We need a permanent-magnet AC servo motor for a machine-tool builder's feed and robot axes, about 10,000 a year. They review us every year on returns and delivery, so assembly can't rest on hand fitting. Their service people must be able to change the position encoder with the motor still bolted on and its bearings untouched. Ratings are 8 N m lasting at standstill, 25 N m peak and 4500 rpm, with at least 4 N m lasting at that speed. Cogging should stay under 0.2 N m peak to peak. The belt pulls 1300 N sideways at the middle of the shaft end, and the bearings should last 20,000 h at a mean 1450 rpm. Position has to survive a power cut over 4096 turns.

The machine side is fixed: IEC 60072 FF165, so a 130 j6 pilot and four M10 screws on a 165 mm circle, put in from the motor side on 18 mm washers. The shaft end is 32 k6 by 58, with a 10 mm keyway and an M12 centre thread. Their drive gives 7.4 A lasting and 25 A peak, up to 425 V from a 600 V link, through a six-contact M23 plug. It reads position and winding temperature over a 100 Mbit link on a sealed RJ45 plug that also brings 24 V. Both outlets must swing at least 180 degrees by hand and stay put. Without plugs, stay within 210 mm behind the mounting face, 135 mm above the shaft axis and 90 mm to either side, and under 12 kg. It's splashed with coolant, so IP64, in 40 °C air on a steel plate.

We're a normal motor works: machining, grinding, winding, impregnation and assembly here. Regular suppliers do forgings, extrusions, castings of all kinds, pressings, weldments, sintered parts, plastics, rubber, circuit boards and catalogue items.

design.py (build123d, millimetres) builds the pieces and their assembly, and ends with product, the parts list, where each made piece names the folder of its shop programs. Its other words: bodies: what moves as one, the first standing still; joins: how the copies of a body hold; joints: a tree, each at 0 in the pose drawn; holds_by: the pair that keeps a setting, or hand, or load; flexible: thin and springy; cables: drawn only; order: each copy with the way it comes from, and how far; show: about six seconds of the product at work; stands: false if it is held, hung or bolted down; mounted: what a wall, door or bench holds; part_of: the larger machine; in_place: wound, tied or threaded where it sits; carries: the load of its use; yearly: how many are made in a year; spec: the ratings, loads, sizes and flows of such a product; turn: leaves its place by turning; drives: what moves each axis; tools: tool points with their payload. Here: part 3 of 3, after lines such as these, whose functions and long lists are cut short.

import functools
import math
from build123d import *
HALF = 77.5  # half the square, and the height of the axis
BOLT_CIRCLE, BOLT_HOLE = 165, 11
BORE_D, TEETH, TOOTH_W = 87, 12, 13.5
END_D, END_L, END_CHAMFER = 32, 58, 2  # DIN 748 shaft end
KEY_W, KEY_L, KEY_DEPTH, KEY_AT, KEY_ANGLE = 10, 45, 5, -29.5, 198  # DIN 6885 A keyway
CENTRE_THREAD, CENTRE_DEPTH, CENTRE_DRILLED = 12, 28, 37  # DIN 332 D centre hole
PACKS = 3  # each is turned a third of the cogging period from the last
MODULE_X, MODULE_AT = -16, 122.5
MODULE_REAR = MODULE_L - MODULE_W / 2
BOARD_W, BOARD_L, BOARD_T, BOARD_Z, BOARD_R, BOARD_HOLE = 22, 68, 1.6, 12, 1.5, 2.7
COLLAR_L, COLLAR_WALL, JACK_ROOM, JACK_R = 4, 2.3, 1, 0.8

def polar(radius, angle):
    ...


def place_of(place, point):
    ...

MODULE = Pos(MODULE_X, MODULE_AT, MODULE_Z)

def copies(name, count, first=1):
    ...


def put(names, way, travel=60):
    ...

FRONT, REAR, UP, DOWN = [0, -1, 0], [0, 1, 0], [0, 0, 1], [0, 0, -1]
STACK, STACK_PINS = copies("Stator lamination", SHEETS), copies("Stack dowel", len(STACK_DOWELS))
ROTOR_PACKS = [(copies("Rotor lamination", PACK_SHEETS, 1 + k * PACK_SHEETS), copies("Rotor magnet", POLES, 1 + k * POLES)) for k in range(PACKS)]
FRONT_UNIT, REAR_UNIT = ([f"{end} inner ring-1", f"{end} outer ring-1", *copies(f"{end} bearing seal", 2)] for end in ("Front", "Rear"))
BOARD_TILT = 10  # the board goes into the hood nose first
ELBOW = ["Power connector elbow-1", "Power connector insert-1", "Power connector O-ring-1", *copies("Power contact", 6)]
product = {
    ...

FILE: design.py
    "order": [
        {"group": "stator", "steps": [
            {"put": STACK[:1]}, *[put(name, REAR, 10) for name in STACK[1:]], put(STACK_PINS, REAR),
            put("End insulator-1", FRONT), put("End insulator-2", REAR), put(copies("Slot liner", TEETH), REAR),
            {"put": copies("Stator coil", TEETH), "in_place": "wound"},
            put(copies("Slot wedge", TEETH), FRONT), put("Temperature sensor-1", REAR),
            # Links and sockets are welded on while the stator lies open; then it is impregnated
            put("Connection ring-1", REAR), put("Phase socket-1", REAR), put("Sensor socket-1", REAR)]},
        *[{"group": f"pack {k}", "steps": [{"put": sheets[:1]}, *[put(name, REAR, 10) for name in sheets[1:]], put(magnets, REAR, 20)]} for k, (sheets, magnets) in enumerate(ROTOR_PACKS, 1)],
        {"group": "rotor", "steps": [
            {"put": ["Shaft-1"]}, put("Core key-1", [-polar(1, KEY_ANGLE)[0], 0, polar(1, KEY_ANGLE)[1]], 20), *[put(f"@pack {k + 1}", REAR, 80) for k in range(PACKS)],
            put("Rotor band-1", REAR, 80)]},
        {"group": "rear shield", "steps": [
            {"put": ["Rear shield-1"]}, put(REAR_UNIT, FRONT), put("Rear circlip-1", FRONT), put("Grommet-1", FRONT), put("Dowel-1", REAR),
            put("Earth lug-1", FRONT), put("Earth washer-1", FRONT), put("Earth screw-1", FRONT), put("@rotor", FRONT), put("Shaft circlip-1", REAR)]},
        {"group": "encoder", "steps": [{"put": ["Encoder body-1", "Encoder shaft-1"]}, put("Torque plate-1", FRONT), put(copies("Plate screw", 2), FRONT)]},
        {"group": "board", "steps": [{"put": ["Interface board-1"]}, put("Signal socket-1", UP), put("Harness header-1", DOWN), put("Harness plug-2", DOWN)]},
        {"group": "base", "steps": [{"put": ["Module base-1"]}, put("Neck O-ring-1", DOWN), put("Tolerance ring-1", DOWN), put("Hood gasket-1", UP)]},
        {"group": "module", "steps": [
            {"put": ["Module hood-1"]},
            {"put": ["@board"], "turn": {"at": place_of(MODULE, (0, MODULE_REAR, BOARD_Z + BOARD_T / 2)), "axis": [1, 0, 0], "angle": BOARD_TILT}, "path": [[0, *polar(-6.5, BOARD_TILT)], [0, 0, -40]]},
            # The harness's plugs pass the bare neck; the slit sleeve follows
            put("@base", DOWN), put(copies("Hood washer", 4), DOWN), put(copies("Hood screw", 4), DOWN), put("Neck sleeve-1", DOWN), put("Socket seal-1", REAR, 20)]},
        {"group": "housing", "steps": [
            {"put": ["Encoder housing-1"]}, put(copies("Dowel", 2, 2), REAR), put("Module gasket-1", UP), put("Module foot-1", UP), put(copies("Foot screw", 4), UP),
            put("@module", UP), {"put": ["Neck circlip-1"], "path": [[0, 0, -20], [0, 60, 0]]}]},
        {"put": ["Front shield-1"]}, put("Front circlip-1", FRONT), put("Wave spring-1", REAR), put(FRONT_UNIT, REAR), put("@stator", REAR, 70),
        # The rotor is guided at both ends for the last 89, and its magnets reach the iron only at 42: a sleeve of 34.95, slipped over the shaft end, runs in the
        # front bearing, and the rear shield on two rods in the tie screws' threads. A screw in the centre hole then draws the seat in, against the inner ring.
        put("@rear shield", REAR, 160), put(copies("Tie washer", 4), REAR), put(copies("Tie screw", 4), REAR, 100),
        # Foot, elbow and phase plug come as one wired unit, whose earth lead is latched in here; the elbow is swung aside to reach each screw
        put("Power gasket-1", UP), put("Phase plug-1", UP), put("Power connector foot-1", UP), put(copies("Connector screw", 4), UP), put(ELBOW, UP),
        put("@encoder", REAR), put("Encoder screw-1", REAR, 80), put(copies("Plate screw", 2, 3), REAR),
        put("Housing O-ring-1", REAR), put("@housing", REAR, 70), put(copies("Housing screw", 4), REAR, 70),
        {"put": ["Harness plug-1"], "path": [[0, 0, 10], [0, 60, 0]]}, put("Sensor plug-1", REAR),
        put("Lid gasket-1", REAR), put("Lid-1", REAR), put(copies("Lid screw", 4), REAR),
    ],
    "show": [
        {"move": {"shaft": 90}, "seconds": 0.6}, {"move": {"shaft": -180}, "seconds": 0.9},
        {"move": {"elbow swivel": -150, "module swivel": 100}, "seconds": 1.2},
        {"move": {"shaft": 1080}, "seconds": 2.4, "steady": True},
        {"move": {"elbow swivel": 0, "module swivel": 0}, "seconds": 1.1},
    ],
    # The side load falls with the mean speed: the bearings last 20,000 h (ISO 281) under 1300 N at 1450 rpm, 1000 N at 3000 and 890 N at 4500
    "carries": [{"on": ["Shaft-1"], "newtons": 1300}],
    "stands": False,
    "mounted": ["Front shield-1"],
    "part_of": "machine tool or robot axis",
    "spec": {
        "grams": 10300, "size": [2 * HALF, END_L + MODULE_AT + MODULE_REAR + COLLAR_L, HALF + 119.5], "ip": 64, "volts": 400,
        "mates": [["Front shield-1", f"PCD {BOLT_CIRCLE}"], ["Shaft-1", f"M{CENTRE_THREAD}"]],
        "loads": [{"joint": "shaft", "newton_metres": 25}, {"on": "Shaft-1", "newtons": 1300, "way": DOWN, "at": [0, -END_L / 2, HALF]}],
    },
}
